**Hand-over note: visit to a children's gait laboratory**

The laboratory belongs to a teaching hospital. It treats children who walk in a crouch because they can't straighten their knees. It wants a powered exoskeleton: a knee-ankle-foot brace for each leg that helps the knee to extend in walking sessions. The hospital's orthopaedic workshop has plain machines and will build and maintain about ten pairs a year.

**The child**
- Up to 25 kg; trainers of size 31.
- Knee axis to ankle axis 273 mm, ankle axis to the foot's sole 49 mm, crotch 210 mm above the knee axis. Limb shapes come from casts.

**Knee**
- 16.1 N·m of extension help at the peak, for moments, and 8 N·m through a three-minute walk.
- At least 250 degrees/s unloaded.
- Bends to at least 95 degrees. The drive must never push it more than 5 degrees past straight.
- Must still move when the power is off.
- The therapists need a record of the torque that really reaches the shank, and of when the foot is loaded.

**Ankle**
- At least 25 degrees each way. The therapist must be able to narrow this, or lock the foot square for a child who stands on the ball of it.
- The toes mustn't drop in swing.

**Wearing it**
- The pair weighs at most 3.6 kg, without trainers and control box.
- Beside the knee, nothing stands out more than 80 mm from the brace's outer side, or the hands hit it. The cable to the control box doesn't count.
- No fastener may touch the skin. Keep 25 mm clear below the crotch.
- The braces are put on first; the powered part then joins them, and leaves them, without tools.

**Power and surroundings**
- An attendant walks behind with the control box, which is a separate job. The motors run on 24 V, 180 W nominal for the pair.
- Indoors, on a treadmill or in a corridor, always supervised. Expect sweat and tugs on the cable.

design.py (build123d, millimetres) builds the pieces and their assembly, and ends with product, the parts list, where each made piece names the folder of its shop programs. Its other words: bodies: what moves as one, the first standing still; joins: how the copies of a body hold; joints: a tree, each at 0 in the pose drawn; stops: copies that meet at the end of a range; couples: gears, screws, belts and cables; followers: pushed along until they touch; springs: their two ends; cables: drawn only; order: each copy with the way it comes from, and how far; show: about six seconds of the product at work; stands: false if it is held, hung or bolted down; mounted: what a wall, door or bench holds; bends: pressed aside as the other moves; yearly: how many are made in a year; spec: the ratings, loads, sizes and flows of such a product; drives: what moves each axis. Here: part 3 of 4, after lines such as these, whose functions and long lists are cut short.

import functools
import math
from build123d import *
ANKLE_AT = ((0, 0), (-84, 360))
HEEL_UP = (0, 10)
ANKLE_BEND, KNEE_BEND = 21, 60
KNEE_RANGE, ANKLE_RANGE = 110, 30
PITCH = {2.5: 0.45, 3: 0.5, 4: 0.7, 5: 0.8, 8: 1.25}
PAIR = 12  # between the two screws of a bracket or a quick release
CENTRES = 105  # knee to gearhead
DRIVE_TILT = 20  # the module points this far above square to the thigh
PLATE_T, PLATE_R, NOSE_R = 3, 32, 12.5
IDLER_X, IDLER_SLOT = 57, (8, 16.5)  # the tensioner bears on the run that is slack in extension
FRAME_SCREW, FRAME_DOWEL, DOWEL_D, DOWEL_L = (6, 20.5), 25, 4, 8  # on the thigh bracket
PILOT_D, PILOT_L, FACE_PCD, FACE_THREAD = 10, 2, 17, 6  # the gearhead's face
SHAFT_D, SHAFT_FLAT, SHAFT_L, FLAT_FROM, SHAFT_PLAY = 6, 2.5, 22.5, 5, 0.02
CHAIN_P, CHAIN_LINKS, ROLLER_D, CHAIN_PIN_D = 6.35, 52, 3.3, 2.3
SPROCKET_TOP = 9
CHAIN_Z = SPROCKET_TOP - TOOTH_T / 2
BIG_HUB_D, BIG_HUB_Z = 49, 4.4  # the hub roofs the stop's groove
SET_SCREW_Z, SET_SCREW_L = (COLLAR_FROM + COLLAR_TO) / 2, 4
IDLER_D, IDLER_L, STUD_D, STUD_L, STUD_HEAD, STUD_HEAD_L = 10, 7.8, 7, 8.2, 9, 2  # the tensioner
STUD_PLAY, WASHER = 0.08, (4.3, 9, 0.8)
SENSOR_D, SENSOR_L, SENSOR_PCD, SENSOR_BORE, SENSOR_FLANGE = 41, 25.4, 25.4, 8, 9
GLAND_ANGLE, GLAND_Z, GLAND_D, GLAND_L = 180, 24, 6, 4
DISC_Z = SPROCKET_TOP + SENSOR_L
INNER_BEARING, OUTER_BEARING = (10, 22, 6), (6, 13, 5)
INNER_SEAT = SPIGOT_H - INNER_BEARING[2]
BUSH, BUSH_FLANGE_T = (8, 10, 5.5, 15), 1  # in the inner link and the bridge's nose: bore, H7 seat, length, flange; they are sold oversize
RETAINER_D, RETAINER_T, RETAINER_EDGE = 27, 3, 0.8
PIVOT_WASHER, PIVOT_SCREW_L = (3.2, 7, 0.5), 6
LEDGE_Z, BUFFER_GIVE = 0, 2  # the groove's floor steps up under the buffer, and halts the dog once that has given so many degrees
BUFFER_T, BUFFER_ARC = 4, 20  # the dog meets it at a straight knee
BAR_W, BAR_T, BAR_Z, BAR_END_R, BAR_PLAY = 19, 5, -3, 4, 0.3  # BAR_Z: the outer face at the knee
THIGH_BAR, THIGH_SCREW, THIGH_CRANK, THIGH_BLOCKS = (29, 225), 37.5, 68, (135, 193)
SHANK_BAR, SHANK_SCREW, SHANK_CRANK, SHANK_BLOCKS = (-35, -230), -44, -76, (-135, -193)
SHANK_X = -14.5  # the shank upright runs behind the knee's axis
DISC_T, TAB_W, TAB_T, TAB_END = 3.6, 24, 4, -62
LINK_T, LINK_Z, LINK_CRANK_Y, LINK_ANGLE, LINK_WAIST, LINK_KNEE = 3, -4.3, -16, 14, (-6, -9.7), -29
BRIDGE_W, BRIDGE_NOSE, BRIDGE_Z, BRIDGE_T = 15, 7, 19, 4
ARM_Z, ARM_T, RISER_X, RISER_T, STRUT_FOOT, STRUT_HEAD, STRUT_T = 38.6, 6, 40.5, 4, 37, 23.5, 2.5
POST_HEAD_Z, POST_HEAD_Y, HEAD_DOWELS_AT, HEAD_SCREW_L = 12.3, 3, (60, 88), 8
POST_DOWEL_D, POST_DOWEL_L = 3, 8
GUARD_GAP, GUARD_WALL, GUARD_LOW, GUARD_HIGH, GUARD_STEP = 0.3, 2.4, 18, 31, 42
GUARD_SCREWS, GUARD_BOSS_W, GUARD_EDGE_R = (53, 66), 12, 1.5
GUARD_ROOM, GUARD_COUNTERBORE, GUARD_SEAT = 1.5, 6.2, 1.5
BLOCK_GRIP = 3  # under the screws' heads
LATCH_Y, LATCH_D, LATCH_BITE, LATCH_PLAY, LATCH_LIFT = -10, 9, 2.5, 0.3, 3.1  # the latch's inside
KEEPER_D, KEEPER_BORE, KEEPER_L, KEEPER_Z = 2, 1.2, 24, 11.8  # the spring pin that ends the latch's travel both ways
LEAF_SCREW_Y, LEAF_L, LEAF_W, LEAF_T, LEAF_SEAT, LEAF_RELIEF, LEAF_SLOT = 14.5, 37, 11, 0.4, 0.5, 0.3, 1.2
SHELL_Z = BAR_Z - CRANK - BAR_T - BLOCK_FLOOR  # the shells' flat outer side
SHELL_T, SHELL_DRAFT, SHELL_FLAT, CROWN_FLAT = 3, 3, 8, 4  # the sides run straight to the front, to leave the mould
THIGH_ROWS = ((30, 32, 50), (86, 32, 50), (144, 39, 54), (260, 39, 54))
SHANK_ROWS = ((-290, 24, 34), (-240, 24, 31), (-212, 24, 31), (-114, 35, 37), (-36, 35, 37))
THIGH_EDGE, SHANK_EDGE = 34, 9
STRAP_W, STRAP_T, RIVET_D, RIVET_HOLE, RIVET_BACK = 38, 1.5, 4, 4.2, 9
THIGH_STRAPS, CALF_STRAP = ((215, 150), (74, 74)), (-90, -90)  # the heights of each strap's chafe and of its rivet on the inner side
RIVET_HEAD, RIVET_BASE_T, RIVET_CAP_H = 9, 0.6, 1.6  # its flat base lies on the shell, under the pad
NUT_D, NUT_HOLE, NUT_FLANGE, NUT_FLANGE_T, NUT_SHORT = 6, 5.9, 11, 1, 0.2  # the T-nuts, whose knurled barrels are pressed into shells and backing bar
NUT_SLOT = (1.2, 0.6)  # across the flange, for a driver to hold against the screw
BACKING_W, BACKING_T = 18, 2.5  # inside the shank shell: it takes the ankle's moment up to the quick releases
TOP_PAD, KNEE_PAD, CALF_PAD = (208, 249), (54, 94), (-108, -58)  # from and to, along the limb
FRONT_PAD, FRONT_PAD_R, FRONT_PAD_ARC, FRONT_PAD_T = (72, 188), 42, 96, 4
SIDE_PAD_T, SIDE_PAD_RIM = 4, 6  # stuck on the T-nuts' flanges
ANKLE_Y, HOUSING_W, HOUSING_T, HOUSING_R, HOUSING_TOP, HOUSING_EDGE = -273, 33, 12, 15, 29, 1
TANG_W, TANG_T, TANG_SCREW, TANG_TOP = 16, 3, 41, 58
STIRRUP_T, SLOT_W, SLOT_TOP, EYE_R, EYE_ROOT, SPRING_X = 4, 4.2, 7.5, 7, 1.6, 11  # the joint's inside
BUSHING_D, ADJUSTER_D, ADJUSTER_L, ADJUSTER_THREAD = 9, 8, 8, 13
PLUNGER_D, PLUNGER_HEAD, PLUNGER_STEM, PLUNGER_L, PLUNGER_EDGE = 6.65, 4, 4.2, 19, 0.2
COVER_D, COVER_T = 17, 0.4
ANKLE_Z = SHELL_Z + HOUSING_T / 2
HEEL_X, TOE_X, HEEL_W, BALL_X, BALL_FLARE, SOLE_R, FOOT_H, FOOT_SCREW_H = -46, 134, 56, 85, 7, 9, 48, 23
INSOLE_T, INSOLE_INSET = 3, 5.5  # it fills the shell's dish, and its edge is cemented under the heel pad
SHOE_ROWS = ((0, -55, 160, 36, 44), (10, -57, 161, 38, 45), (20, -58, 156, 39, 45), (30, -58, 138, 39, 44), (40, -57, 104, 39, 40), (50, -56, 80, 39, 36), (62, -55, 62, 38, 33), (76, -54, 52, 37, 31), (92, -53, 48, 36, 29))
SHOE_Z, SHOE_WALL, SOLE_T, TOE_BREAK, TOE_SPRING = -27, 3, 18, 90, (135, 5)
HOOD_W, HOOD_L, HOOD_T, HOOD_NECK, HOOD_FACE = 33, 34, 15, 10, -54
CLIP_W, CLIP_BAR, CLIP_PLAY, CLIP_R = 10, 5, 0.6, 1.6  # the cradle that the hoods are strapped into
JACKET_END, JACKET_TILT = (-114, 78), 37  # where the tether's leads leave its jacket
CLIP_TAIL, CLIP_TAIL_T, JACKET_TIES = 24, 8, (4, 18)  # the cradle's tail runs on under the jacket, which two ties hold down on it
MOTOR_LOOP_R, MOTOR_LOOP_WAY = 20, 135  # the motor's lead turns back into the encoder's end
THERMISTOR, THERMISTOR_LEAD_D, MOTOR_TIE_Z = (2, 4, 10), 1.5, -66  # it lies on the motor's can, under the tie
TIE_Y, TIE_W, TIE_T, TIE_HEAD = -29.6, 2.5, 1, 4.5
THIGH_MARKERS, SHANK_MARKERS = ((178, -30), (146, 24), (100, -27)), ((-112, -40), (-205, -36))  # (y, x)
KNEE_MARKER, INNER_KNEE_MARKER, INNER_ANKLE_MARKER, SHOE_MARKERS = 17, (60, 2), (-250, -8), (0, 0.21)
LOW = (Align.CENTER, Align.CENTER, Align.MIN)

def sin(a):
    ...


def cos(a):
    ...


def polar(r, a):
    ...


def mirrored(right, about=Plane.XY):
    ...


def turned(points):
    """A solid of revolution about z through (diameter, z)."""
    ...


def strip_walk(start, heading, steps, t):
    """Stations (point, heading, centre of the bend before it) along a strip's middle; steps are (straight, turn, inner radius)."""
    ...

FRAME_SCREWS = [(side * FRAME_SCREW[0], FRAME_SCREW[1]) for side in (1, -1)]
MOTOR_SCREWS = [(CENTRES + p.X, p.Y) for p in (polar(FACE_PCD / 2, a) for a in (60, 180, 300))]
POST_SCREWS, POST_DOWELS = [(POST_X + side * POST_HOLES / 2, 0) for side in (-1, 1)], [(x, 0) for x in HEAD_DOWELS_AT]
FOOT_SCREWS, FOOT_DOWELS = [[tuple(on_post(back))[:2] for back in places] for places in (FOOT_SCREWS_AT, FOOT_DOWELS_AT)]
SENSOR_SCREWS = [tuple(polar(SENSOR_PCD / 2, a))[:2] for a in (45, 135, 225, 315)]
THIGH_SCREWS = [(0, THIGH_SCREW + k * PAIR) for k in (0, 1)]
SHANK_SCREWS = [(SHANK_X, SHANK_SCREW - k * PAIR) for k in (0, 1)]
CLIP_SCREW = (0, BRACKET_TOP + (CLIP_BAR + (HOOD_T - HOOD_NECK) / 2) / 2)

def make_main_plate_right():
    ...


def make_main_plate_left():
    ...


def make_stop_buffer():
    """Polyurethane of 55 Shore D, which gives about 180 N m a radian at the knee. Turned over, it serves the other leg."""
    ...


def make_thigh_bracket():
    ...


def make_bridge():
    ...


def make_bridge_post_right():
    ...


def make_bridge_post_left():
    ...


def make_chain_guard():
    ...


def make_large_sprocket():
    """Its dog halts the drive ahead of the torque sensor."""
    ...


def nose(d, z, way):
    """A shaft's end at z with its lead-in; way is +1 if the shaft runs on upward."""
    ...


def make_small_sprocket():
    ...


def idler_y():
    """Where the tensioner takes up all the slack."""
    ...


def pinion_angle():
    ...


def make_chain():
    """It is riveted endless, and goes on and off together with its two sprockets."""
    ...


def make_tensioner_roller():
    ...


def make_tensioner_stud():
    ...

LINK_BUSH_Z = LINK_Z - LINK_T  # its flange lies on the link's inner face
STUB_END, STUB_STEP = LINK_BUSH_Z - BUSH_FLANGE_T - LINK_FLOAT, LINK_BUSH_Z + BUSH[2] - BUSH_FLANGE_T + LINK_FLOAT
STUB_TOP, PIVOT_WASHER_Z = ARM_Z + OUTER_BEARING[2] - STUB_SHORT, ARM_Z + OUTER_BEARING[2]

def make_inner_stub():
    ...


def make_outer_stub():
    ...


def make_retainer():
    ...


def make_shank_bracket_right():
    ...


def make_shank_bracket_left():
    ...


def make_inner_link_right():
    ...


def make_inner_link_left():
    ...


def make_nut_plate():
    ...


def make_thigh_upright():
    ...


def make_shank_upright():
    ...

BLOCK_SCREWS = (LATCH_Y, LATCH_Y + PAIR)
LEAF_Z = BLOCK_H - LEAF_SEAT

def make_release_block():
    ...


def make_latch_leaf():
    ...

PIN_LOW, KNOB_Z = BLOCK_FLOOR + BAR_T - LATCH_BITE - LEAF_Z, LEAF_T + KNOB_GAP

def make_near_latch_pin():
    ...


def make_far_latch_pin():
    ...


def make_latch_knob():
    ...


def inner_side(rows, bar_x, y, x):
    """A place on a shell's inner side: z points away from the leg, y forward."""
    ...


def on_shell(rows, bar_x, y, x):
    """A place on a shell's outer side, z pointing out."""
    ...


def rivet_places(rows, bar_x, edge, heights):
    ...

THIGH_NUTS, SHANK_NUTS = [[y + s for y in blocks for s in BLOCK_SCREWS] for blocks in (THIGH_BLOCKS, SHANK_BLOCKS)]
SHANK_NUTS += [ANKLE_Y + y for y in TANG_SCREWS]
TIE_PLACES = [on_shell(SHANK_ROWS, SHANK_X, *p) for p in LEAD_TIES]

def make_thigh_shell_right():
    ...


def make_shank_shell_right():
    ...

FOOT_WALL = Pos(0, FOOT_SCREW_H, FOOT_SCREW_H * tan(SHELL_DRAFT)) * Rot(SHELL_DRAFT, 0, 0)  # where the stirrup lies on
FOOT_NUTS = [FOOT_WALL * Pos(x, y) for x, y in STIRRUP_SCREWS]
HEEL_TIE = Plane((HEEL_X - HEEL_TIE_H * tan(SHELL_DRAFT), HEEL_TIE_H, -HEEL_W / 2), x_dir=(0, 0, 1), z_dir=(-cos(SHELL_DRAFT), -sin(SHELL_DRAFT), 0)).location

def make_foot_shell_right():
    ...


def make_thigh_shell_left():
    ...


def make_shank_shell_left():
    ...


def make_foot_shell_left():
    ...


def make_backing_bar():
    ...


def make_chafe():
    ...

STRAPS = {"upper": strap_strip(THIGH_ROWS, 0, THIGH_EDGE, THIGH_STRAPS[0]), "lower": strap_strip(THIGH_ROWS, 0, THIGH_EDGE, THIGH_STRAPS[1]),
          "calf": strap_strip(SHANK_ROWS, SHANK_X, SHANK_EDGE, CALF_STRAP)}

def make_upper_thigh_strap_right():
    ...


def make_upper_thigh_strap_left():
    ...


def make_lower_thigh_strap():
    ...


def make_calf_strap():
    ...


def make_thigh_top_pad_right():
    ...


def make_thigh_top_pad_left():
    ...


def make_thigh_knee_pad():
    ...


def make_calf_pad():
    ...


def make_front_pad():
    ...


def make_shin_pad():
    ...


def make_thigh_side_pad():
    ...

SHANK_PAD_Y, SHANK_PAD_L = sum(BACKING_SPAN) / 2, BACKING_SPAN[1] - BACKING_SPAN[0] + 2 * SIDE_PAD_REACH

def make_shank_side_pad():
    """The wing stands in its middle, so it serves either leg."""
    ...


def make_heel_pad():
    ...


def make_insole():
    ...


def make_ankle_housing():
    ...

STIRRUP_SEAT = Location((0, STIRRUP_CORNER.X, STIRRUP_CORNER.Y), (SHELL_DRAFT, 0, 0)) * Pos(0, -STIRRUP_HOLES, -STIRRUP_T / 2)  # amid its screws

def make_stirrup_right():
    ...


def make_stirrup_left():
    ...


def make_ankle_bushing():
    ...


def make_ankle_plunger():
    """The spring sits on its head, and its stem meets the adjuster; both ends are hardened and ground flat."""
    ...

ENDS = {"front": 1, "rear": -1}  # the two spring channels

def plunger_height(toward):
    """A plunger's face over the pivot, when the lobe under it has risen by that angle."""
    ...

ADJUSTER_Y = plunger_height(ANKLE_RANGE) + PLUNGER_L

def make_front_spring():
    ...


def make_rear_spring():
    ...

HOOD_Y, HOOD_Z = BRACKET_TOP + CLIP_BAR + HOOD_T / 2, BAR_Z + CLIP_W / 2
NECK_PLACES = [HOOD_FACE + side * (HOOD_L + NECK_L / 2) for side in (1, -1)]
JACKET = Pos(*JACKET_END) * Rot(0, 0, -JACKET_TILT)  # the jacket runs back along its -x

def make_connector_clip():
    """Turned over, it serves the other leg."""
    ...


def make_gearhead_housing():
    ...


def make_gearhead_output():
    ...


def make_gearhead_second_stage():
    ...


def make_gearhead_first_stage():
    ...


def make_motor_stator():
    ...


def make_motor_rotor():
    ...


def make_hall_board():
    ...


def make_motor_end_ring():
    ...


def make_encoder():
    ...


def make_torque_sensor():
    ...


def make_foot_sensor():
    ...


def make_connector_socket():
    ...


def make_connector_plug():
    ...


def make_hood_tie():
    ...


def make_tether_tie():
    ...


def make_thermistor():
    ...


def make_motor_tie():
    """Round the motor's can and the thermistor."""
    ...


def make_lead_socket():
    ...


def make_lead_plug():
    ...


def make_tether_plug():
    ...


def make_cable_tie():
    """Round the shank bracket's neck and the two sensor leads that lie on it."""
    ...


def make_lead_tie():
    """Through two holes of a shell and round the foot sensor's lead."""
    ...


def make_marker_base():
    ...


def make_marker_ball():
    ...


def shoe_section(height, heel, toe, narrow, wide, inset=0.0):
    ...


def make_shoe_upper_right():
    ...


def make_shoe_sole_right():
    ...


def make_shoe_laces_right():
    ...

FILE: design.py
def make_shoe_upper_left():
    return mirrored(make_shoe_upper_right())


def make_shoe_sole_left():
    return mirrored(make_shoe_sole_right())


def make_shoe_laces_left():
    return mirrored(make_shoe_laces_right())


def screw(head, d, length, key, top, depth):
    """A screw through its head's (diameter, z), with a hexagon socket."""
    with BuildPart() as part:
        add(turned([(0, -length), (0.8 * d, -length), (d, 0.1 * d - length), *head, (0, top)]))
        with BuildSketch(Plane.XY.offset(top)):
            RegularPolygon(key / 2, 6, major_radius=False)
        extrude(amount=-depth, mode=Mode.SUBTRACT)
    return part.part


KEY = {2.5: 1.5, 3: 2, 4: 2.5, 5: 3}


def make_countersunk_screw(d, length):
    return screw([(d, -0.62 * d), (2.24 * d, 0)], d, length, KEY[d], 0, 0.44 * d)


def make_button_screw(d, length):
    return screw([(d, 0), (1.9 * d, 0), (1.9 * d, 0.08 * d), (1.72 * d, 0.22 * d), (1.3 * d, 0.42 * d), (0.78 * d, 0.55 * d)], d, length, KEY[d], 0.55 * d, 0.33 * d)


def make_set_screw(d, length):
    return screw([(d, 0)], d, length, d / 2, 0, 0.39 * length)


def make_hexagon_bolt():
    with BuildPart() as bolt:
        with BuildSketch():
            RegularPolygon(7 / 2, 6, major_radius=False)
        extrude(amount=2.8)
        add(turned([(0, -10), (3.2, -10), (4, -9.6), (4, 0), (0, 0)]))
    return bolt.part


def make_tee_nut(barrel):
    """From the flange's face; the barrel is drawn over the crests of its knurl"""
    with BuildPart() as nut:
        add(turned([(4, -NUT_FLANGE_T), (NUT_FLANGE - 2, -NUT_FLANGE_T), (NUT_FLANGE, -NUT_FLANGE_T / 3), (NUT_FLANGE, 0), (NUT_D, 0), *nose(NUT_D, barrel, -1)[::-1], (4, barrel)]))
        with Locations((0, 0, -NUT_FLANGE_T)):
            Box(2 * NUT_FLANGE, *NUT_SLOT, align=LOW, mode=Mode.SUBTRACT)
    return nut.part


def make_pivot_cover():
    with BuildPart() as cover:
        Cylinder(COVER_D / 2, COVER_T, align=LOW)
    return cover.part


def make_ring(inside, outside, width):
    with BuildPart() as ring:
        add(turned([(inside, 0), (outside, 0), (outside, width), (inside, width)]))
    return ring.part


def make_bearing_ring(size, inner):
    d, outside, width = size
    split_at = d + (outside - d) * 0.32
    return make_ring(d, split_at, width) if inner else make_ring(split_at + 0.2, outside, width)


def make_bush(inside, outside, length, flange):
    with BuildPart() as bush:
        low = BUSH_FLANGE_T - length
        add(turned([(inside, low), (outside - 0.6, low), (outside, low + 0.5), (outside, 0), (flange, 0), (flange, BUSH_FLANGE_T), (inside, BUSH_FLANGE_T)]))
    return bush.part


def make_insert():
    with BuildPart() as insert:
        add(turned([(3, -4), (4, -4), (4, 0), (3, 0)]))
    return insert.part


def make_dowel(d, length):
    with BuildPart() as dowel:
        Cylinder(d / 2, length, align=LOW)
        chamfer(dowel.edges().filter_by(GeomType.CIRCLE), 0.1 * d)
    return dowel.part


def make_rivet():
    """As set: a domed cap outside, a flat base inside."""
    grip = STRAP_T + SHELL_T
    cap = [(RIVET_HEAD * d, RIVET_CAP_H * z) for d, z in ((1, 0), (0.95, 0.45), (0.6, 0.85), (0, 1))]
    with BuildPart() as rivet:
        add(turned([(0, -grip - RIVET_BASE_T), (RIVET_HEAD - 1, -grip - RIVET_BASE_T), (RIVET_HEAD, -grip), (RIVET_D, -grip), (RIVET_D, 0), *cap]))
    return rivet.part


# ================================================================ where everything stands

SIDES = ("right", "left")
FLIP = Rot(180, 0, 0)
ANKLE_TO_FOOT = Pos(0, 0, ANKLE_Z) * STIRRUP_SEAT * FOOT_WALL.inverse()


def frames(side):
    """A leg's thigh, drive, shank, ankle and foot, placed as a right leg; the left one is mirrored afterwards."""
    pivot = (ANKLE_TO_FOOT.inverse() * Pos(0, 0, ANKLE_Z)).position
    on_toes = max(0, (TOE_SPRING[0] - TOE_BREAK) * sin(HEEL_UP[side]) - TOE_SPRING[1] * cos(HEEL_UP[side]))
    foot = (Pos(ANKLE_AT[side][0], ANKLE_AT[side][1] * (1 - 2 * side), SOLE_T + on_toes) * Plane.XZ.location
            * Pos(TOE_BREAK, -SOLE_T) * Rot(0, 0, -HEEL_UP[side]) * Pos(-TOE_BREAK, SOLE_T, -pivot.Z))
    ankle = foot * ANKLE_TO_FOOT.inverse()
    shank = ankle * Rot(0, 0, -ANKLE_BEND) * Pos(-SHANK_X, -ANKLE_Y)
    thigh = shank * Rot(0, 0, KNEE_BEND)
    housing = shank * Pos(SHANK_X, ANKLE_Y, ANKLE_Z)
    plungers = {end: housing * Pos(way * SPRING_X, plunger_height(way * ANKLE_BEND)) for end, way in ENDS.items()}
    return {"thigh": thigh, "drive": thigh * Rot(0, 0, DRIVE_TILT), "shank": shank, "housing": housing, **plungers, "stirrup": ankle * Pos(0, 0, ANKLE_Z), "foot": foot}


FRAMES = [frames(0), frames(1)]


def across(v, side):
    return Vector(v.X, v.Y * (1 - 2 * side), v.Z)


def placed(side, frame, place, symmetry):
    """On the left leg a piece stands mirrored; symmetry names the axis across its own plane of symmetry."""
    p = Plane(FRAMES[side][frame] * place)
    x, z = [across(v, side) * (-1 if side and symmetry == axis else 1) for v, axis in ((p.x_dir, "x"), (p.z_dir, "z"))]
    return Plane(across(p.origin, side), x_dir=x, z_dir=z).location


def on_shoe(share):
    """A place on the trainer's upper, so far round from the heel, z pointing out."""
    rim = shoe_section(*SHOE_ROWS[2])
    return Plane(rim.position_at(share), x_dir=(0, 1, 0), z_dir=rim.tangent_at(share).cross(Vector(0, 1, 0))).location


def section_at(y):
    """For a piece drawn in a shell's section."""
    return Pos(0, y) * Rot(0, 0, -90)


def strap_crown(name, y):
    crown = strip_walk(*STRAPS[name], STRAP_T)[4][2]
    return Vector(crown.X + STRAPS[name][2][1][2], y, crown.Y)


def front_pad_place():
    low, high = strap_crown("lower", THIGH_STRAPS[1][0]), strap_crown("upper", FRONT_PAD[1])
    middle = low + (high - low) * ((sum(FRONT_PAD) / 2 - low.Y) / (high.Y - low.Y))
    return Plane(middle, x_dir=low - high, z_dir=(low - high).cross(Vector(1, 0, 0))).location


def each(frame, points, z, turn=Location()):
    return [(frame, Pos(x, y, z) * turn) for x, y in points]


BLOCKS = [("thigh", Pos(0, y, SHELL_Z)) for y in THIGH_BLOCKS] + [("shank", Pos(SHANK_X, y, SHELL_Z)) for y in SHANK_BLOCKS]
STRAPPED = [("thigh", THIGH_ROWS, 0, THIGH_EDGE, heights) for heights in THIGH_STRAPS] + [("shank", SHANK_ROWS, SHANK_X, SHANK_EDGE, CALF_STRAP)]
MARKERS = [("thigh", on_shell(THIGH_ROWS, 0, *m)) for m in THIGH_MARKERS] + [("shank", on_shell(SHANK_ROWS, SHANK_X, *m)) for m in SHANK_MARKERS]
MARKERS += [("thigh", inner_side(THIGH_ROWS, 0, *INNER_KNEE_MARKER)), ("shank", inner_side(SHANK_ROWS, SHANK_X, *INNER_ANKLE_MARKER)),
            ("drive", Pos(KNEE_MARKER, 0, ARM_Z + ARM_T)), ("housing", Pos(0, 0, HOUSING_T / 2 + COVER_T)), *[("foot", on_shoe(share)) for share in SHOE_MARKERS]]
MARKED = {1: "Thigh shell", 7: "Bridge", 8: "Pivot cover"}
LEAD_PLUGS = [("thigh", Plane((-113, 42, 17), x_dir=(0.99, 0.11, 0), z_dir=(0.1, -0.9, 0.35)).location), ("shank", Plane((-57, -98, -31), x_dir=(0, 0, 1), z_dir=(0, -1, 0)).location)]
PINION = Pos(CENTRES, 0) * Rot(0, 0, pinion_angle())

IDLER = Pos(IDLER_X, idler_y(), PLATE_T + WASHER[2])
UNDER_IDLER = Pos(IDLER_X, idler_y(), -WASHER[2])
ON_CAN = Pos(CENTRES, 0, MOTOR_TIE_Z) * Rot(0, 0, MOTOR_LOOP_WAY - DRIVE_TILT)
HOOD = Pos(HOOD_FACE, HOOD_Y, HOOD_Z)
FLOOR = Pos(0, SHELL_T) * Rot(-90, 0, 0)  # on the foot shell's floor
UP, FORWARD = Rot(-90, 0, 0), Rot(0, 90, 0)
LINING = SHELL_Z - SHELL_T  # the inside of the shells' flat side


# The tethers leave the thighs here, and trail back through these points toward the attendant who carries the control box.
BREAKOUT, BREAKOUT_WAY = Vector(*JACKET_END, HOOD_Z), polar(1, 180 - JACKET_TILT)
TETHERS = (((-95, 8, 326), (-168, 42, 364), (-245, 70, 448)), ((-110, 378, 314), (-171, 380, 280), (-235, 380, 266)))


def on_blocks(*places):
    return [(frame, block * place) for frame, block in BLOCKS for place in places]


def at(frame, place=Location()):
    return [(frame, place)]


# For each piece: its copies on one leg, and the axis across its plane of symmetry. A piece without one comes as right and left, mirrored along that axis.
LAYOUT = {
    "Main plate": (at("drive"), "y"),
    "Thigh bracket": (at("thigh"), "x"),
    "Bridge": (at("drive"), "y"),
    "Bridge post": (at("drive"), "y"),
    "Chain guard": (at("drive"), "y"),
    "Large sprocket": (at("shank"), "x"),
    "Small sprocket": (at("drive", PINION), "y"),
    "Chain": (at("drive", Pos(0, 0, CHAIN_Z)), "z"),
    "Tensioner roller": (at("drive", IDLER * Pos(0, 0, (STUD_L - IDLER_L) / 2)), "y"),
    "Tensioner stud": (at("drive", IDLER), "y"),
    "Inner stub": (at("shank"), "y"),
    "Outer stub": (at("shank"), "y"),
    "Retainer": (at("shank", Pos(0, 0, STUB_END)), "y"),
    "Stop buffer": (at("drive", Pos(0, 0, LEDGE_Z + BUFFER_T / 2)), "z"),
    "Shank bracket": (at("shank"), "z"),
    "Inner link": (at("shank"), "z"),
    "Nut plate": (at("shank", Pos(SHANK_X, SHANK_SCREW - PAIR / 2, BAR_Z - BAR_T - LINK_T)), "x"),
    "Backing bar": (at("shank", Pos(SHANK_X, 0, LINING)), "x"),
    "Thigh upright": (at("thigh"), "x"),
    "Shank upright": (at("shank", Pos(SHANK_X, 0)), "x"),
    "Release block": (BLOCKS, "x"),
    "Latch leaf": (on_blocks(Pos(0, 0, LEAF_Z)), "x"),
    "Near latch pin": (on_blocks(Pos(0, LATCH_Y, LEAF_Z))[::2], "x"),
    "Far latch pin": (on_blocks(Pos(0, LATCH_Y, LEAF_Z))[1::2], "x"),
    "Latch knob": (on_blocks(Pos(0, LATCH_Y, LEAF_Z + KNOB_Z)), "x"),
    "Thigh shell": (at("thigh"), "z"),
    "Shank shell": (at("shank"), "z"),
    "Foot shell": (at("foot"), "z"),
    "Chafe": ([(frame, Pos(edge - RIVET_BACK, 0, SHELL_Z) * section_at(y)) for frame, _, _, edge, (y, _) in STRAPPED], "x"),
    "Upper thigh strap": (at("thigh", section_at(0)), "x"),
    "Lower thigh strap": (at("thigh", section_at(THIGH_STRAPS[1][0])), "x"),
    "Calf strap": (at("shank", section_at(CALF_STRAP[0])), "x"),
    "Thigh top pad": (at("thigh", section_at(0)), "x"),
    "Thigh knee pad": (at("thigh", section_at(sum(KNEE_PAD) / 2)), "x"),
    "Calf pad": (at("shank", section_at(sum(CALF_PAD) / 2)), "x"),
    "Front pad": (at("thigh", front_pad_place()), "x"),
    "Shin pad": (at("shank", Pos(strap_crown("calf", CALF_STRAP[0])) * section_at(0)), "x"),
    "Thigh side pad": (at("thigh", Pos(0, 0, LINING - SIDE_PAD_T / 2)), "z"),
    "Shank side pad": (at("shank", section_at(SHANK_PAD_Y)), "x"),
    "Heel pad": (at("foot", FOOT_WALL * Pos(0, 0, -SHELL_T - SIDE_PAD_T / 2)), "z"),
    "Insole": (at("foot", FLOOR * Pos(0, 0, INSOLE_T / 2)), "z"),
    "Ankle housing": (at("housing"), "x"),
    "Stirrup": (at("stirrup"), "x"),
    "Ankle bushing": (at("housing"), "x"),
    **{f"{end.title()} spring": (at(end, Pos(0, PLUNGER_HEAD) * UP), "x") for end in ENDS},
    "Ankle plunger": ([(end, UP) for end in ENDS], "x"),
    "Ankle adjuster": ([("housing", Pos(way * SPRING_X, ADJUSTER_Y + ADJUSTER_L) * UP) for way in ENDS.values()], "x"),
    "Pivot cover": (at("housing", Pos(0, 0, HOUSING_T / 2)), "x"),
    "Ankle screw": (at("housing", Pos(0, 0, HOUSING_T / 2)), "x"),
    **{name: (at("drive", Pos(CENTRES, 0)), "y") for name in ("Gearhead housing", "Gearhead second stage", "Gearhead first stage", "Motor stator", "Motor rotor", "Hall board", "Motor end ring", "Encoder")},
    "Gearhead output": (at("drive", PINION), "y"),
    "Torque sensor": (at("shank", Rot(0, 0, GLAND_ANGLE)), "y"),
    "Foot sensor": (at("foot", FLOOR * Pos(BALL_X, HEEL_W / 2)), "y"),
    "Connector socket": (at("thigh", HOOD), "z"),
    "Connector plug": (at("thigh", HOOD * Rot(0, 0, 180)), "z"),
    "Connector clip": (at("thigh", Pos(0, 0, HOOD_Z)), "z"),
    "Hood tie": (each("thigh", [(x, HOOD_Y) for x in NECK_PLACES], HOOD_Z), "z"),
    **{name: (at("thigh", JACKET * Pos(-back, 0, HOOD_Z)), "z") for name, back in zip(("Tether tie", "Jacket tie"), JACKET_TIES)},
    **{name: (at("drive", ON_CAN), "y") for name in ("Motor thermistor", "Motor tie")},
    "Lead socket": (LEAD_PLUGS, "x"),
    "Lead plug": (LEAD_PLUGS, "x"),
    "Cable tie": (at("shank", Pos(SHANK_X, TIE_Y)), "x"),
    "Lead tie": ([("shank", place) for place in TIE_PLACES] + at("foot", HEEL_TIE), "y"),
    "Marker base": (MARKERS, "x"),
    "Marker ball": (MARKERS, "x"),
    **{name: (at("foot"), "z") for name in ("Shoe upper", "Shoe sole", "Shoe laces")},
    "Inner bearing inner ring": (at("shank", Pos(0, 0, INNER_SEAT)), "x"),
    "Inner bearing outer ring": (at("thigh", Pos(0, 0, INNER_SEAT)), "x"),
    "Outer bearing inner ring": (at("shank", Pos(0, 0, ARM_Z)), "x"),
    "Outer bearing outer ring": (at("thigh", Pos(0, 0, ARM_Z)), "x"),
    "Link bush": (at("shank", Pos(0, 0, LINK_BUSH_Z) * FLIP), "x"),
    "Nose bush": (at("drive", Pos(CENTRES, 0, BRIDGE_Z) * FLIP), "x"),
    "Dowel": (at("thigh", Pos(0, FRAME_DOWEL, PLATE_T - DOWEL_L)), "x"),
    "Post dowel": (each("drive", FOOT_DOWELS, 0) + each("drive", POST_DOWELS, BRIDGE_Z + BRIDGE_T - POST_DOWEL_L), "x"),
    "Retainer washer": (at("shank", Pos(0, 0, STUB_END - RETAINER_T) * FLIP), "x"),
    "Retainer bolt": (at("shank", Pos(0, 0, STUB_END - RETAINER_T - WASHER[2]) * FLIP), "x"),
    "Pivot washer": (at("shank", Pos(0, 0, PIVOT_WASHER_Z)), "x"),
    "Pivot screw": (at("shank", Pos(0, 0, PIVOT_WASHER_Z + PIVOT_WASHER[2])), "x"),
    "Sensor screw": (each("shank", SENSOR_SCREWS, BIG_HUB_Z, FLIP) + each("shank", SENSOR_SCREWS, DISC_Z + DISC_T), "x"),
    "Frame screw": (each("thigh", FRAME_SCREWS, PLATE_T), "x"),
    "Shell screw": (each("thigh", [(0, y) for y in THIGH_NUTS], SHELL_Z + BLOCK_GRIP), "x"),
    "Stirrup screw": ([("foot", place * Pos(0, 0, STIRRUP_T)) for place in FOOT_NUTS], "x"),
    "Shell nut": (each("thigh", [(0, y) for y in THIGH_NUTS], LINING) + [("foot", place * Pos(0, 0, -SHELL_T)) for place in FOOT_NUTS], "x"),
    "Backing screw": (on_blocks(*[Pos(0, y, BLOCK_GRIP) for y in BLOCK_SCREWS])[4:] + each("shank", [(SHANK_X, y) for y in SHANK_NUTS[4:]], SHELL_Z + TANG_T), "x"),
    "Backing nut": (each("shank", [(SHANK_X, y) for y in SHANK_NUTS], LINING - BACKING_T), "x"),
    "Thigh screw": (each("thigh", THIGH_SCREWS, 0), "x"),
    "Clip screw": (each("thigh", [CLIP_SCREW], BAR_Z + CLIP_W), "x"),
    "Shank screw": (each("shank", SHANK_SCREWS, BAR_Z + TAB_T), "x"),
    "Motor screw": (each("drive", MOTOR_SCREWS, PLATE_T), "x"),
    "Post screw": (each("drive", POST_SCREWS, BRIDGE_Z + BRIDGE_T), "x"),
    "Post foot screw": (each("drive", FOOT_SCREWS, 0, FLIP), "x"),
    "Guard screw": (each("drive", [(x, 0) for x in GUARD_SCREWS], GUARD_HIGH - GUARD_SEAT), "x"),
    "Tensioner screw": (at("drive", UNDER_IDLER * FLIP), "x"),
    "Tensioner washer": (at("drive", UNDER_IDLER) + at("drive", IDLER * Pos(0, 0, -WASHER[2])), "x"),
    "Sprocket set screw": (at("drive", PINION * Pos(SHAFT_FLAT + SET_SCREW_L, 0, SET_SCREW_Z) * FORWARD), "y"),
    "Latch screw": (on_blocks(Pos(0, LEAF_SCREW_Y, LEAF_Z + LEAF_T)), "x"),
    "Latch keeper": (on_blocks(Pos(-KEEPER_L / 2, LATCH_Y, KEEPER_Z) * FORWARD), "y"),
    "Latch insert": (on_blocks(Pos(0, LEAF_SCREW_Y, LEAF_Z)), "x"),
    "Rivet": ([(frame, place * Pos(0, 0, STRAP_T)) for frame, *strapped in STRAPPED for place in rivet_places(*strapped)], "x"),
}
HANDED = ("Main plate", "Chain guard", "Bridge post", "Stirrup", "Shank bracket", "Inner link", "Thigh shell", "Shank shell", "Foot shell", "Upper thigh strap", "Thigh top pad",
          "Shoe upper", "Shoe sole", "Shoe laces")


def copies(name, piece, sides=(0, 1)):
    places, symmetry = LAYOUT[name]
    return [placed(side, frame, place, symmetry) * piece for side in sides for frame, place in places]


if __name__ == "__main__":
    guard, bush, washer, button_screw, tether_tie = make_chain_guard(), make_bush(*BUSH), make_ring(*WASHER), make_button_screw(4, 10), make_tether_tie()
    assembly = Compound(children=[
        *copies("Main plate", make_main_plate_right(), [0]),  # Main plate right
        *copies("Main plate", make_main_plate_left(), [1]),  # Main plate left
        *copies("Thigh bracket", make_thigh_bracket()),  # Thigh bracket
        *copies("Bridge", make_bridge()),  # Bridge
        *copies("Bridge post", make_bridge_post_right(), [0]),  # Bridge post right
        *copies("Bridge post", make_bridge_post_left(), [1]),  # Bridge post left
        *copies("Chain guard", guard, [0]),  # Chain guard right
        *copies("Chain guard", guard, [1]),  # Chain guard left
        *copies("Large sprocket", make_large_sprocket()),  # Large sprocket
        *copies("Small sprocket", make_small_sprocket()),  # Small sprocket
        *copies("Chain", make_chain()),  # Chain
        *copies("Tensioner roller", make_tensioner_roller()),  # Tensioner roller
        *copies("Tensioner stud", make_tensioner_stud()),  # Tensioner stud
        *copies("Inner stub", make_inner_stub()),  # Inner stub
        *copies("Outer stub", make_outer_stub()),  # Outer stub
        *copies("Retainer", make_retainer()),  # Retainer
        *copies("Stop buffer", make_stop_buffer()),  # Stop buffer
        *copies("Shank bracket", make_shank_bracket_right(), [0]),  # Shank bracket right
        *copies("Shank bracket", make_shank_bracket_left(), [1]),  # Shank bracket left
        *copies("Inner link", make_inner_link_right(), [0]),  # Inner link right
        *copies("Inner link", make_inner_link_left(), [1]),  # Inner link left
        *copies("Nut plate", make_nut_plate()),  # Nut plate
        *copies("Backing bar", make_backing_bar()),  # Backing bar
        *copies("Thigh upright", make_thigh_upright()),  # Thigh upright
        *copies("Shank upright", make_shank_upright()),  # Shank upright
        *copies("Release block", make_release_block()),  # Release block
        *copies("Latch leaf", make_latch_leaf()),  # Latch leaf
        *copies("Near latch pin", make_near_latch_pin()),  # Near latch pin
        *copies("Far latch pin", make_far_latch_pin()),  # Far latch pin
        *copies("Latch knob", make_latch_knob()),  # Latch knob
        *copies("Thigh shell", make_thigh_shell_right(), [0]),  # Thigh shell right
        *copies("Thigh shell", make_thigh_shell_left(), [1]),  # Thigh shell left
        *copies("Shank shell", make_shank_shell_right(), [0]),  # Shank shell right
        *copies("Shank shell", make_shank_shell_left(), [1]),  # Shank shell left
        *copies("Foot shell", make_foot_shell_right(), [0]),  # Foot shell right
        *copies("Foot shell", make_foot_shell_left(), [1]),  # Foot shell left
        *copies("Chafe", make_chafe()),  # Chafe
        *copies("Upper thigh strap", make_upper_thigh_strap_right(), [0]),  # Upper thigh strap right
        *copies("Upper thigh strap", make_upper_thigh_strap_left(), [1]),  # Upper thigh strap left
        *copies("Lower thigh strap", make_lower_thigh_strap()),  # Lower thigh strap
        *copies("Calf strap", make_calf_strap()),  # Calf strap
        *copies("Thigh top pad", make_thigh_top_pad_right(), [0]),  # Thigh top pad right
        *copies("Thigh top pad", make_thigh_top_pad_left(), [1]),  # Thigh top pad left
        *copies("Thigh knee pad", make_thigh_knee_pad()),  # Thigh knee pad
        *copies("Calf pad", make_calf_pad()),  # Calf pad
        *copies("Front pad", make_front_pad()),  # Front pad
        *copies("Shin pad", make_shin_pad()),  # Shin pad
        *copies("Thigh side pad", make_thigh_side_pad()),  # Thigh side pad
        *copies("Shank side pad", make_shank_side_pad()),  # Shank side pad
        *copies("Heel pad", make_heel_pad()),  # Heel pad
        *copies("Insole", make_insole()),  # Insole
        *copies("Ankle housing", make_ankle_housing()),  # Ankle housing
        *copies("Stirrup", make_stirrup_right(), [0]),  # Stirrup right
        *copies("Stirrup", make_stirrup_left(), [1]),  # Stirrup left
        *copies("Ankle bushing", make_ankle_bushing()),  # Ankle bushing
        *copies("Front spring", make_front_spring()),  # Front spring
        *copies("Rear spring", make_rear_spring()),  # Rear spring
        *copies("Ankle plunger", make_ankle_plunger()),  # Ankle plunger
        *copies("Ankle adjuster", make_set_screw(ADJUSTER_D, ADJUSTER_L)),  # Ankle adjuster
        *copies("Ankle screw", make_countersunk_screw(5, 12)),  # Ankle screw
        *copies("Pivot cover", make_pivot_cover()),  # Pivot cover
        *copies("Gearhead housing", make_gearhead_housing()),  # Gearhead housing
        *copies("Gearhead second stage", make_gearhead_second_stage()),  # Gearhead second stage
        *copies("Gearhead first stage", make_gearhead_first_stage()),  # Gearhead first stage
        *copies("Motor stator", make_motor_stator()),  # Motor stator
        *copies("Motor rotor", make_motor_rotor()),  # Motor rotor
        *copies("Hall board", make_hall_board()),  # Hall board
        *copies("Motor end ring", make_motor_end_ring()),  # Motor end ring
        *copies("Encoder", make_encoder()),  # Encoder
        *copies("Gearhead output", make_gearhead_output()),  # Gearhead output
        *copies("Torque sensor", make_torque_sensor()),  # Torque sensor
        *copies("Foot sensor", make_foot_sensor()),  # Foot sensor
        *copies("Connector socket", make_connector_socket()),  # Connector socket
        *copies("Connector plug", make_connector_plug()),  # Connector plug
        *copies("Connector clip", make_connector_clip()),  # Connector clip
        *copies("Hood tie", make_hood_tie()),  # Hood tie
        *copies("Tether tie", tether_tie),  # Tether tie
        *copies("Jacket tie", tether_tie),  # Jacket tie
        *copies("Motor thermistor", make_thermistor()),  # Motor thermistor
        *copies("Motor tie", make_motor_tie()),  # Motor tie
        *copies("Lead socket", make_lead_socket()),  # Lead socket
        *copies("Lead plug", make_lead_plug()),  # Lead plug
        *copies("Cable tie", make_cable_tie()),  # Cable tie
        *copies("Lead tie", make_lead_tie()),  # Lead tie
        *copies("Marker base", make_marker_base()),  # Marker base
        *copies("Marker ball", make_marker_ball()),  # Marker ball
        *copies("Shoe upper", make_shoe_upper_right(), [0]),  # Shoe upper right
        *copies("Shoe upper", make_shoe_upper_left(), [1]),  # Shoe upper left
        *copies("Shoe sole", make_shoe_sole_right(), [0]),  # Shoe sole right
        *copies("Shoe sole", make_shoe_sole_left(), [1]),  # Shoe sole left
        *copies("Shoe laces", make_shoe_laces_right(), [0]),  # Shoe laces right
        *copies("Shoe laces", make_shoe_laces_left(), [1]),  # Shoe laces left
        *copies("Inner bearing inner ring", make_bearing_ring(INNER_BEARING, True)),  # Inner bearing inner ring
        *copies("Inner bearing outer ring", make_bearing_ring(INNER_BEARING, False)),  # Inner bearing outer ring
        *copies("Outer bearing inner ring", make_bearing_ring(OUTER_BEARING, True)),  # Outer bearing inner ring
        *copies("Outer bearing outer ring", make_bearing_ring(OUTER_BEARING, False)),  # Outer bearing outer ring
        *copies("Link bush", bush),  # Link bush
        *copies("Nose bush", bush),  # Nose bush
        *copies("Dowel", make_dowel(DOWEL_D, DOWEL_L)),  # Dowel
        *copies("Post dowel", make_dowel(POST_DOWEL_D, POST_DOWEL_L)),  # Post dowel
        *copies("Retainer washer", washer),  # Retainer washer
        *copies("Retainer bolt", make_hexagon_bolt()),  # Retainer bolt
        *copies("Pivot washer", make_ring(*PIVOT_WASHER)),  # Pivot washer
        *copies("Pivot screw", make_button_screw(3, PIVOT_SCREW_L)),  # Pivot screw
        *copies("Sensor screw", make_countersunk_screw(5, 12)),  # Sensor screw
        *copies("Frame screw", make_countersunk_screw(4, 10)),  # Frame screw
        *copies("Shell screw", make_countersunk_screw(4, 6)),  # Shell screw
        *copies("Stirrup screw", make_countersunk_screw(4, 8)),  # Stirrup screw
        *copies("Shell nut", make_tee_nut(SHELL_T - NUT_SHORT)),  # Shell nut
        *copies("Backing screw", make_countersunk_screw(4, 8)),  # Backing screw
        *copies("Backing nut", make_tee_nut(SHELL_T + BACKING_T - NUT_SHORT)),  # Backing nut
        *copies("Thigh screw", make_countersunk_screw(4, 8)),  # Thigh screw
        *copies("Clip screw", make_button_screw(3, 16)),  # Clip screw
        *copies("Shank screw", make_countersunk_screw(4, 16)),  # Shank screw
        *copies("Motor screw", make_countersunk_screw(2.5, 8)),  # Motor screw
        *copies("Post screw", make_button_screw(3, HEAD_SCREW_L)),  # Post screw
        *copies("Post foot screw", button_screw),  # Post foot screw
        *copies("Guard screw", make_button_screw(3, 10)),  # Guard screw
        *copies("Tensioner screw", button_screw),  # Tensioner screw
        *copies("Tensioner washer", washer),  # Tensioner washer
        *copies("Sprocket set screw", make_set_screw(3, SET_SCREW_L)),  # Sprocket set screw
        *copies("Latch screw", make_button_screw(3, 4)),  # Latch screw
        *copies("Latch keeper", make_ring(KEEPER_BORE, KEEPER_D, KEEPER_L)),  # Latch keeper
        *copies("Latch insert", make_insert()),  # Latch insert
        *copies("Rivet", make_rivet()),  # Rivet
        *[Plane(trail[-1], z_dir=Vector(trail[-1]) - Vector(trail[-2])).location * make_tether_plug() for trail in TETHERS],  # Tether plug
    ])


# ================================================================ the product

def thread(d, start, end):
    return {"male": False, "d": d, "pitch": PITCH[d], "from": list(start), "to": list(end)}


def made(name, material, finish, **more):
    folder = name.lower().replace(" ", "_")
    names = {f"{name} {side}": f"{folder}_{side}" for side in SIDES} if name in HANDED else {name: folder}
    return {n: {"folder": f, "material": material, "finish": finish, **more} for n, f in names.items()}


def bought(name, sold_as, **more):
    return {n: {"bought": sold_as, **more} for n in ([f"{name} {side}" for side in SIDES] if name in HANDED else [name])}


ALUMINIUM, HARD_ALUMINIUM = "aluminium 6061-T6", "aluminium 7075-T6"
STAINLESS, TURNING_STAINLESS, HARDENING_STAINLESS = "stainless steel 304", "stainless steel 303", "stainless steel 420"
BLACK, ORANGE, LIME, SHELL_BROWN = "#1c1c1c plastic", "#f57f4a plastic", "#b4e632 plastic", "#5c3d3b plastic"
CREAM, RED = "#e6dfc8 plastic", "#c8282d plastic"
GEARMOTOR = "brushless motor 22 mm, 24 V 90 W, efficiency 90%, intermittent duty, with Hall sensors, encoder and three-stage planetary gearbox 89:1"
COMPOSITE_BUSH = "flanged composite bush 8 x 10 x 5.5, flange 15"
TRAINER, MARKER = "child's trainer, size 31", "reflective marker 9.5 mm on a self-adhesive base"

PIECES = {
    **made("Main plate", HARD_ALUMINIUM, "black anodised"),
    **made("Thigh bracket", HARD_ALUMINIUM, "aluminium"),
    **made("Bridge", ALUMINIUM, "black anodised"),
    **made("Bridge post", ALUMINIUM, "black anodised"),
    "Chain guard right": {"folder": "chain_guard", "material": "ABS", "finish": BLACK},
    "Chain guard left": {"folder": "chain_guard", "material": "ABS", "finish": "#ff5a14 plastic"},
    **made("Large sprocket", "steel C45", "blackened steel"),
    **made("Small sprocket", "alloy steel 42CrMo4", "blackened steel"),  # from quenched and tempered bar
    **made("Tensioner roller", "acetal (POM)", "white plastic"),
    **made("Tensioner stud", TURNING_STAINLESS, "stainless steel"),
    **made("Inner stub", TURNING_STAINLESS, "stainless steel"),
    **made("Outer stub", TURNING_STAINLESS, "stainless steel"),
    **made("Retainer", ALUMINIUM, "aluminium"),
    **made("Stop buffer", "TPU", "#d9a521 plastic"),
    **made("Shank bracket", HARD_ALUMINIUM, "aluminium"),
    **made("Inner link", STAINLESS, "stainless steel"),
    **made("Nut plate", STAINLESS, "stainless steel"),
    **made("Backing bar", STAINLESS, "stainless steel"),
    **made("Connector clip", HARD_ALUMINIUM, "aluminium"),
    **made("Thigh upright", HARD_ALUMINIUM, "aluminium"),
    **made("Shank upright", HARD_ALUMINIUM, "aluminium"),
    **made("Release block", "PA12", BLACK),
    **made("Latch leaf", "stainless spring steel 301", "blackened steel", flexible=True),
    **made("Near latch pin", TURNING_STAINLESS, "stainless steel"),
    **made("Far latch pin", TURNING_STAINLESS, "stainless steel"),
    **made("Latch knob", STAINLESS, "stainless steel"),
    **made("Thigh shell", "PP", SHELL_BROWN),
    **made("Shank shell", "PP", SHELL_BROWN),
    **made("Foot shell", "PP", "#4d4a58 plastic"),
    **made("Chafe", "aluminium 5052-H32", "black anodised"),
    **made("Upper thigh strap", "fabric", "black fabric"),
    **made("Lower thigh strap", "fabric", "black fabric"),
    **made("Calf strap", "fabric", "black fabric"),
    # The pads are of closed-cell EVA, stuck down with contact cement; under the three bands the shells are roughened and flamed for it.
    **{n: p for name in ("Thigh top pad", "Thigh knee pad", "Calf pad", "Front pad", "Shin pad", "Thigh side pad", "Shank side pad", "Heel pad", "Insole") for n, p in made(name, "foam", ORANGE).items()},
    **made("Ankle housing", TURNING_STAINLESS, "stainless steel"),
    **made("Stirrup", HARDENING_STAINLESS, "stainless steel"),
    **made("Ankle plunger", HARDENING_STAINLESS, "stainless steel"),
    **made("Ankle bushing", "phosphor bronze", "bronze"),
    **made("Front spring", "spring steel", "steel"),
    **made("Rear spring", "spring steel", "steel"),
    **bought("Chain", f"roller chain ANSI 25, {CHAIN_LINKS} links, riveted endless", material="steel", finish="steel", grams=48),
    **bought("Gearhead housing", GEARMOTOR, material="steel", finish="#4a4a4a paint", grams=52,
             threads=[thread(2.5, (x - CENTRES, y, 0), (x - CENTRES, y, -FACE_THREAD)) for x, y in MOTOR_SCREWS]),
    **bought("Gearhead output", GEARMOTOR, material="steel", finish="steel", grams=16),
    **bought("Gearhead second stage", GEARMOTOR, material="steel", finish="steel", grams=8),
    **bought("Gearhead first stage", GEARMOTOR, material="steel", finish="steel", grams=8),
    **bought("Motor stator", GEARMOTOR, material="steel", finish="black paint", grams=98),
    **bought("Motor rotor", GEARMOTOR, material="steel", finish="steel", grams=24),
    **bought("Hall board", GEARMOTOR, material="FR4", finish="green plastic", grams=1),
    **bought("Motor end ring", GEARMOTOR, material="aluminium", finish="#a01e28 paint", grams=2),
    **bought("Encoder", GEARMOTOR, material="ABS", finish=BLACK, grams=4),
    **bought("Torque sensor", "flanged reaction torque sensor 25 N m, strain gauge bridge 350 ohm, 5 V", material="aluminium", finish="black paint", grams=75,
             threads=[thread(5, (x, y, z), (x, y, z + way * SENSOR_FLANGE)) for x, y in SENSOR_SCREWS for z, way in ((SPROCKET_TOP, 1), (DISC_Z, -1))]),
    **bought("Foot sensor", "force-sensitive resistor 18 mm, self-adhesive, 5 V", material="PET", finish="#30302c plastic", grams=1),
    **bought("Connector socket", "D-sub socket, 15 ways high density, 5 A, in a metal hood", material="zinc", finish="zinc", grams=26),
    **bought("Connector plug", "D-sub plug, 15 ways high density, 5 A, in a metal hood with jack screws", material="zinc", finish="zinc", grams=26),
    **bought("Hood tie", "releasable cable tie 3.6 x 140", material="PA6", finish=CREAM, grams=0.4),
    **bought("Tether tie", "cable tie 3.6 x 140", material="PA6", finish="white plastic", grams=0.4),
    **bought("Jacket tie", "cable tie 3.6 x 140", material="PA6", finish=BLACK, grams=0.4),
    **bought("Motor tie", "cable tie 2.5 x 100", material="PA6", finish="white plastic", grams=0.2),
    **bought("Motor thermistor", "NTC thermistor 10 kohm, surface type, with leads", material="aluminium", finish=BLACK, grams=0.3),
    **bought("Pivot cover", "self-adhesive screw cover 17 mm", material="PVC", finish="white plastic", grams=0.1),
    **bought("Latch keeper", "slotted spring pin ISO 8752 2 x 24", material="spring steel", finish="blackened steel", grams=0.4),
    **bought("Rivet", "two-piece tubular cap rivet 4 x 4.5, cap and flat base 9", material="brass", finish="nickel", grams=0.7, set=True),
    **{name: {"bought": f"orthotic T-nut M4, knurled barrel 6 x {barrel:g}, slotted flat flange 11", "material": "stainless steel", "finish": "stainless steel",
              "threads": [thread(4, (0, 0, -NUT_FLANGE_T), (0, 0, barrel))]} for name, barrel in (("Shell nut", SHELL_T - NUT_SHORT), ("Backing nut", SHELL_T + BACKING_T - NUT_SHORT))},
    **bought("Lead socket", "keyed latching in-line socket, 4 ways, 2 A", material="PA6", finish=RED, grams=1),
    **bought("Lead plug", "keyed latching in-line plug, 4 ways, 2 A", material="PA6", finish=RED, grams=1),
    **bought("Tether plug", "keyed circular plug, 24 ways, 5 A, with a locking ring", material="PA6", finish=BLACK, grams=25),
    **bought("Cable tie", "cable tie 2.5 x 100", material="PA6", finish=CREAM, grams=0.3),
    **bought("Lead tie", "cable tie 2.5 x 100", material="PA6", finish=BLACK, grams=0.2),
    **bought("Marker base", MARKER, material="rubber", finish=BLACK, grams=0.3, prop=True),
    **bought("Marker ball", MARKER, material="PS", finish="#d8d8d4 plastic", grams=0.5, prop=True),
    **bought("Shoe upper", TRAINER, material="fabric", finish="black fabric", grams=55, prop=True),
    **bought("Shoe sole", TRAINER, material="foam", finish=LIME, grams=80, prop=True),
    **bought("Shoe laces", TRAINER, material="fabric", finish=LIME, grams=4, prop=True),
    **{f"{which} bearing {ring} ring": {"bought": f"BEARING {size}"} for which, size in (("Inner", 6900), ("Outer", 686)) for ring in ("inner", "outer")},
    **bought("Link bush", COMPOSITE_BUSH, material="mild steel strip with sintered bronze and PTFE lining", finish="tin-plated steel", grams=1.9),
    **bought("Nose bush", COMPOSITE_BUSH, material="mild steel strip with sintered bronze and PTFE lining", finish="#8c2832 paint", grams=1.9),
    **{name: {"bought": size} for name, size in {
        "Ankle adjuster": "ISO4026 M8x8", "Ankle screw": "ISO10642 M5x12", "Stirrup screw": "ISO10642 M4x8", "Dowel": "ISO2338 4x8", "Post dowel": "ISO2338 3x8",
        "Retainer washer": "ISO7089 M4", "Retainer bolt": "ISO4017 M4x10", "Pivot washer": "ISO7089 M3",
        "Pivot screw": "ISO7380 M3x6", "Sensor screw": "ISO10642 M5x12", "Frame screw": "ISO10642 M4x10", "Shell screw": "ISO10642 M4x6", "Backing screw": "ISO10642 M4x8",
        "Thigh screw": "ISO10642 M4x8", "Clip screw": "ISO7380 M3x16", "Shank screw": "ISO10642 M4x16", "Motor screw": "ISO10642 M2.5x8", "Post screw": "ISO7380 M3x8",
        "Post foot screw": "ISO7380 M4x10", "Guard screw": "ISO7380 M3x10", "Tensioner screw": "ISO7380 M4x10", "Tensioner washer": "ISO7089 M4",
        "Sprocket set screw": "ISO4026 M3x4", "Latch screw": "ISO7380 M3x4", "Latch insert": "INSERT M3x4"}.items()},
}
for bright in ("Ankle screw", "Clip screw", "Latch screw", "Pivot screw", "Sensor screw", "Shank screw", "Thigh screw"):
    PIECES[bright]["finish"] = "stainless steel"
GEARMOTOR_PARTS = [name for name, piece in PIECES.items() if piece.get("bought") == GEARMOTOR]

# What turns or slides on a joint of its own; all else goes with its frame.
RUNNERS = {"pinion": ("Small sprocket", "Gearhead output", "Sprocket set screw"), "second stage": ("Gearhead second stage",),
           "first stage": ("Gearhead first stage",), "rotor": ("Motor rotor",), "roller": ("Tensioner roller",)}
BODY_OF = {"shank": "shank", "housing": "shank", "front": "shank", "rear": "shank", "stirrup": "foot", "foot": "foot"}

PLUNGER_TRAVEL = {end: [plunger_height(bend) - plunger_height(way * ANKLE_BEND) for bend in (0, ANKLE_RANGE)] for end, way in ENDS.items()}
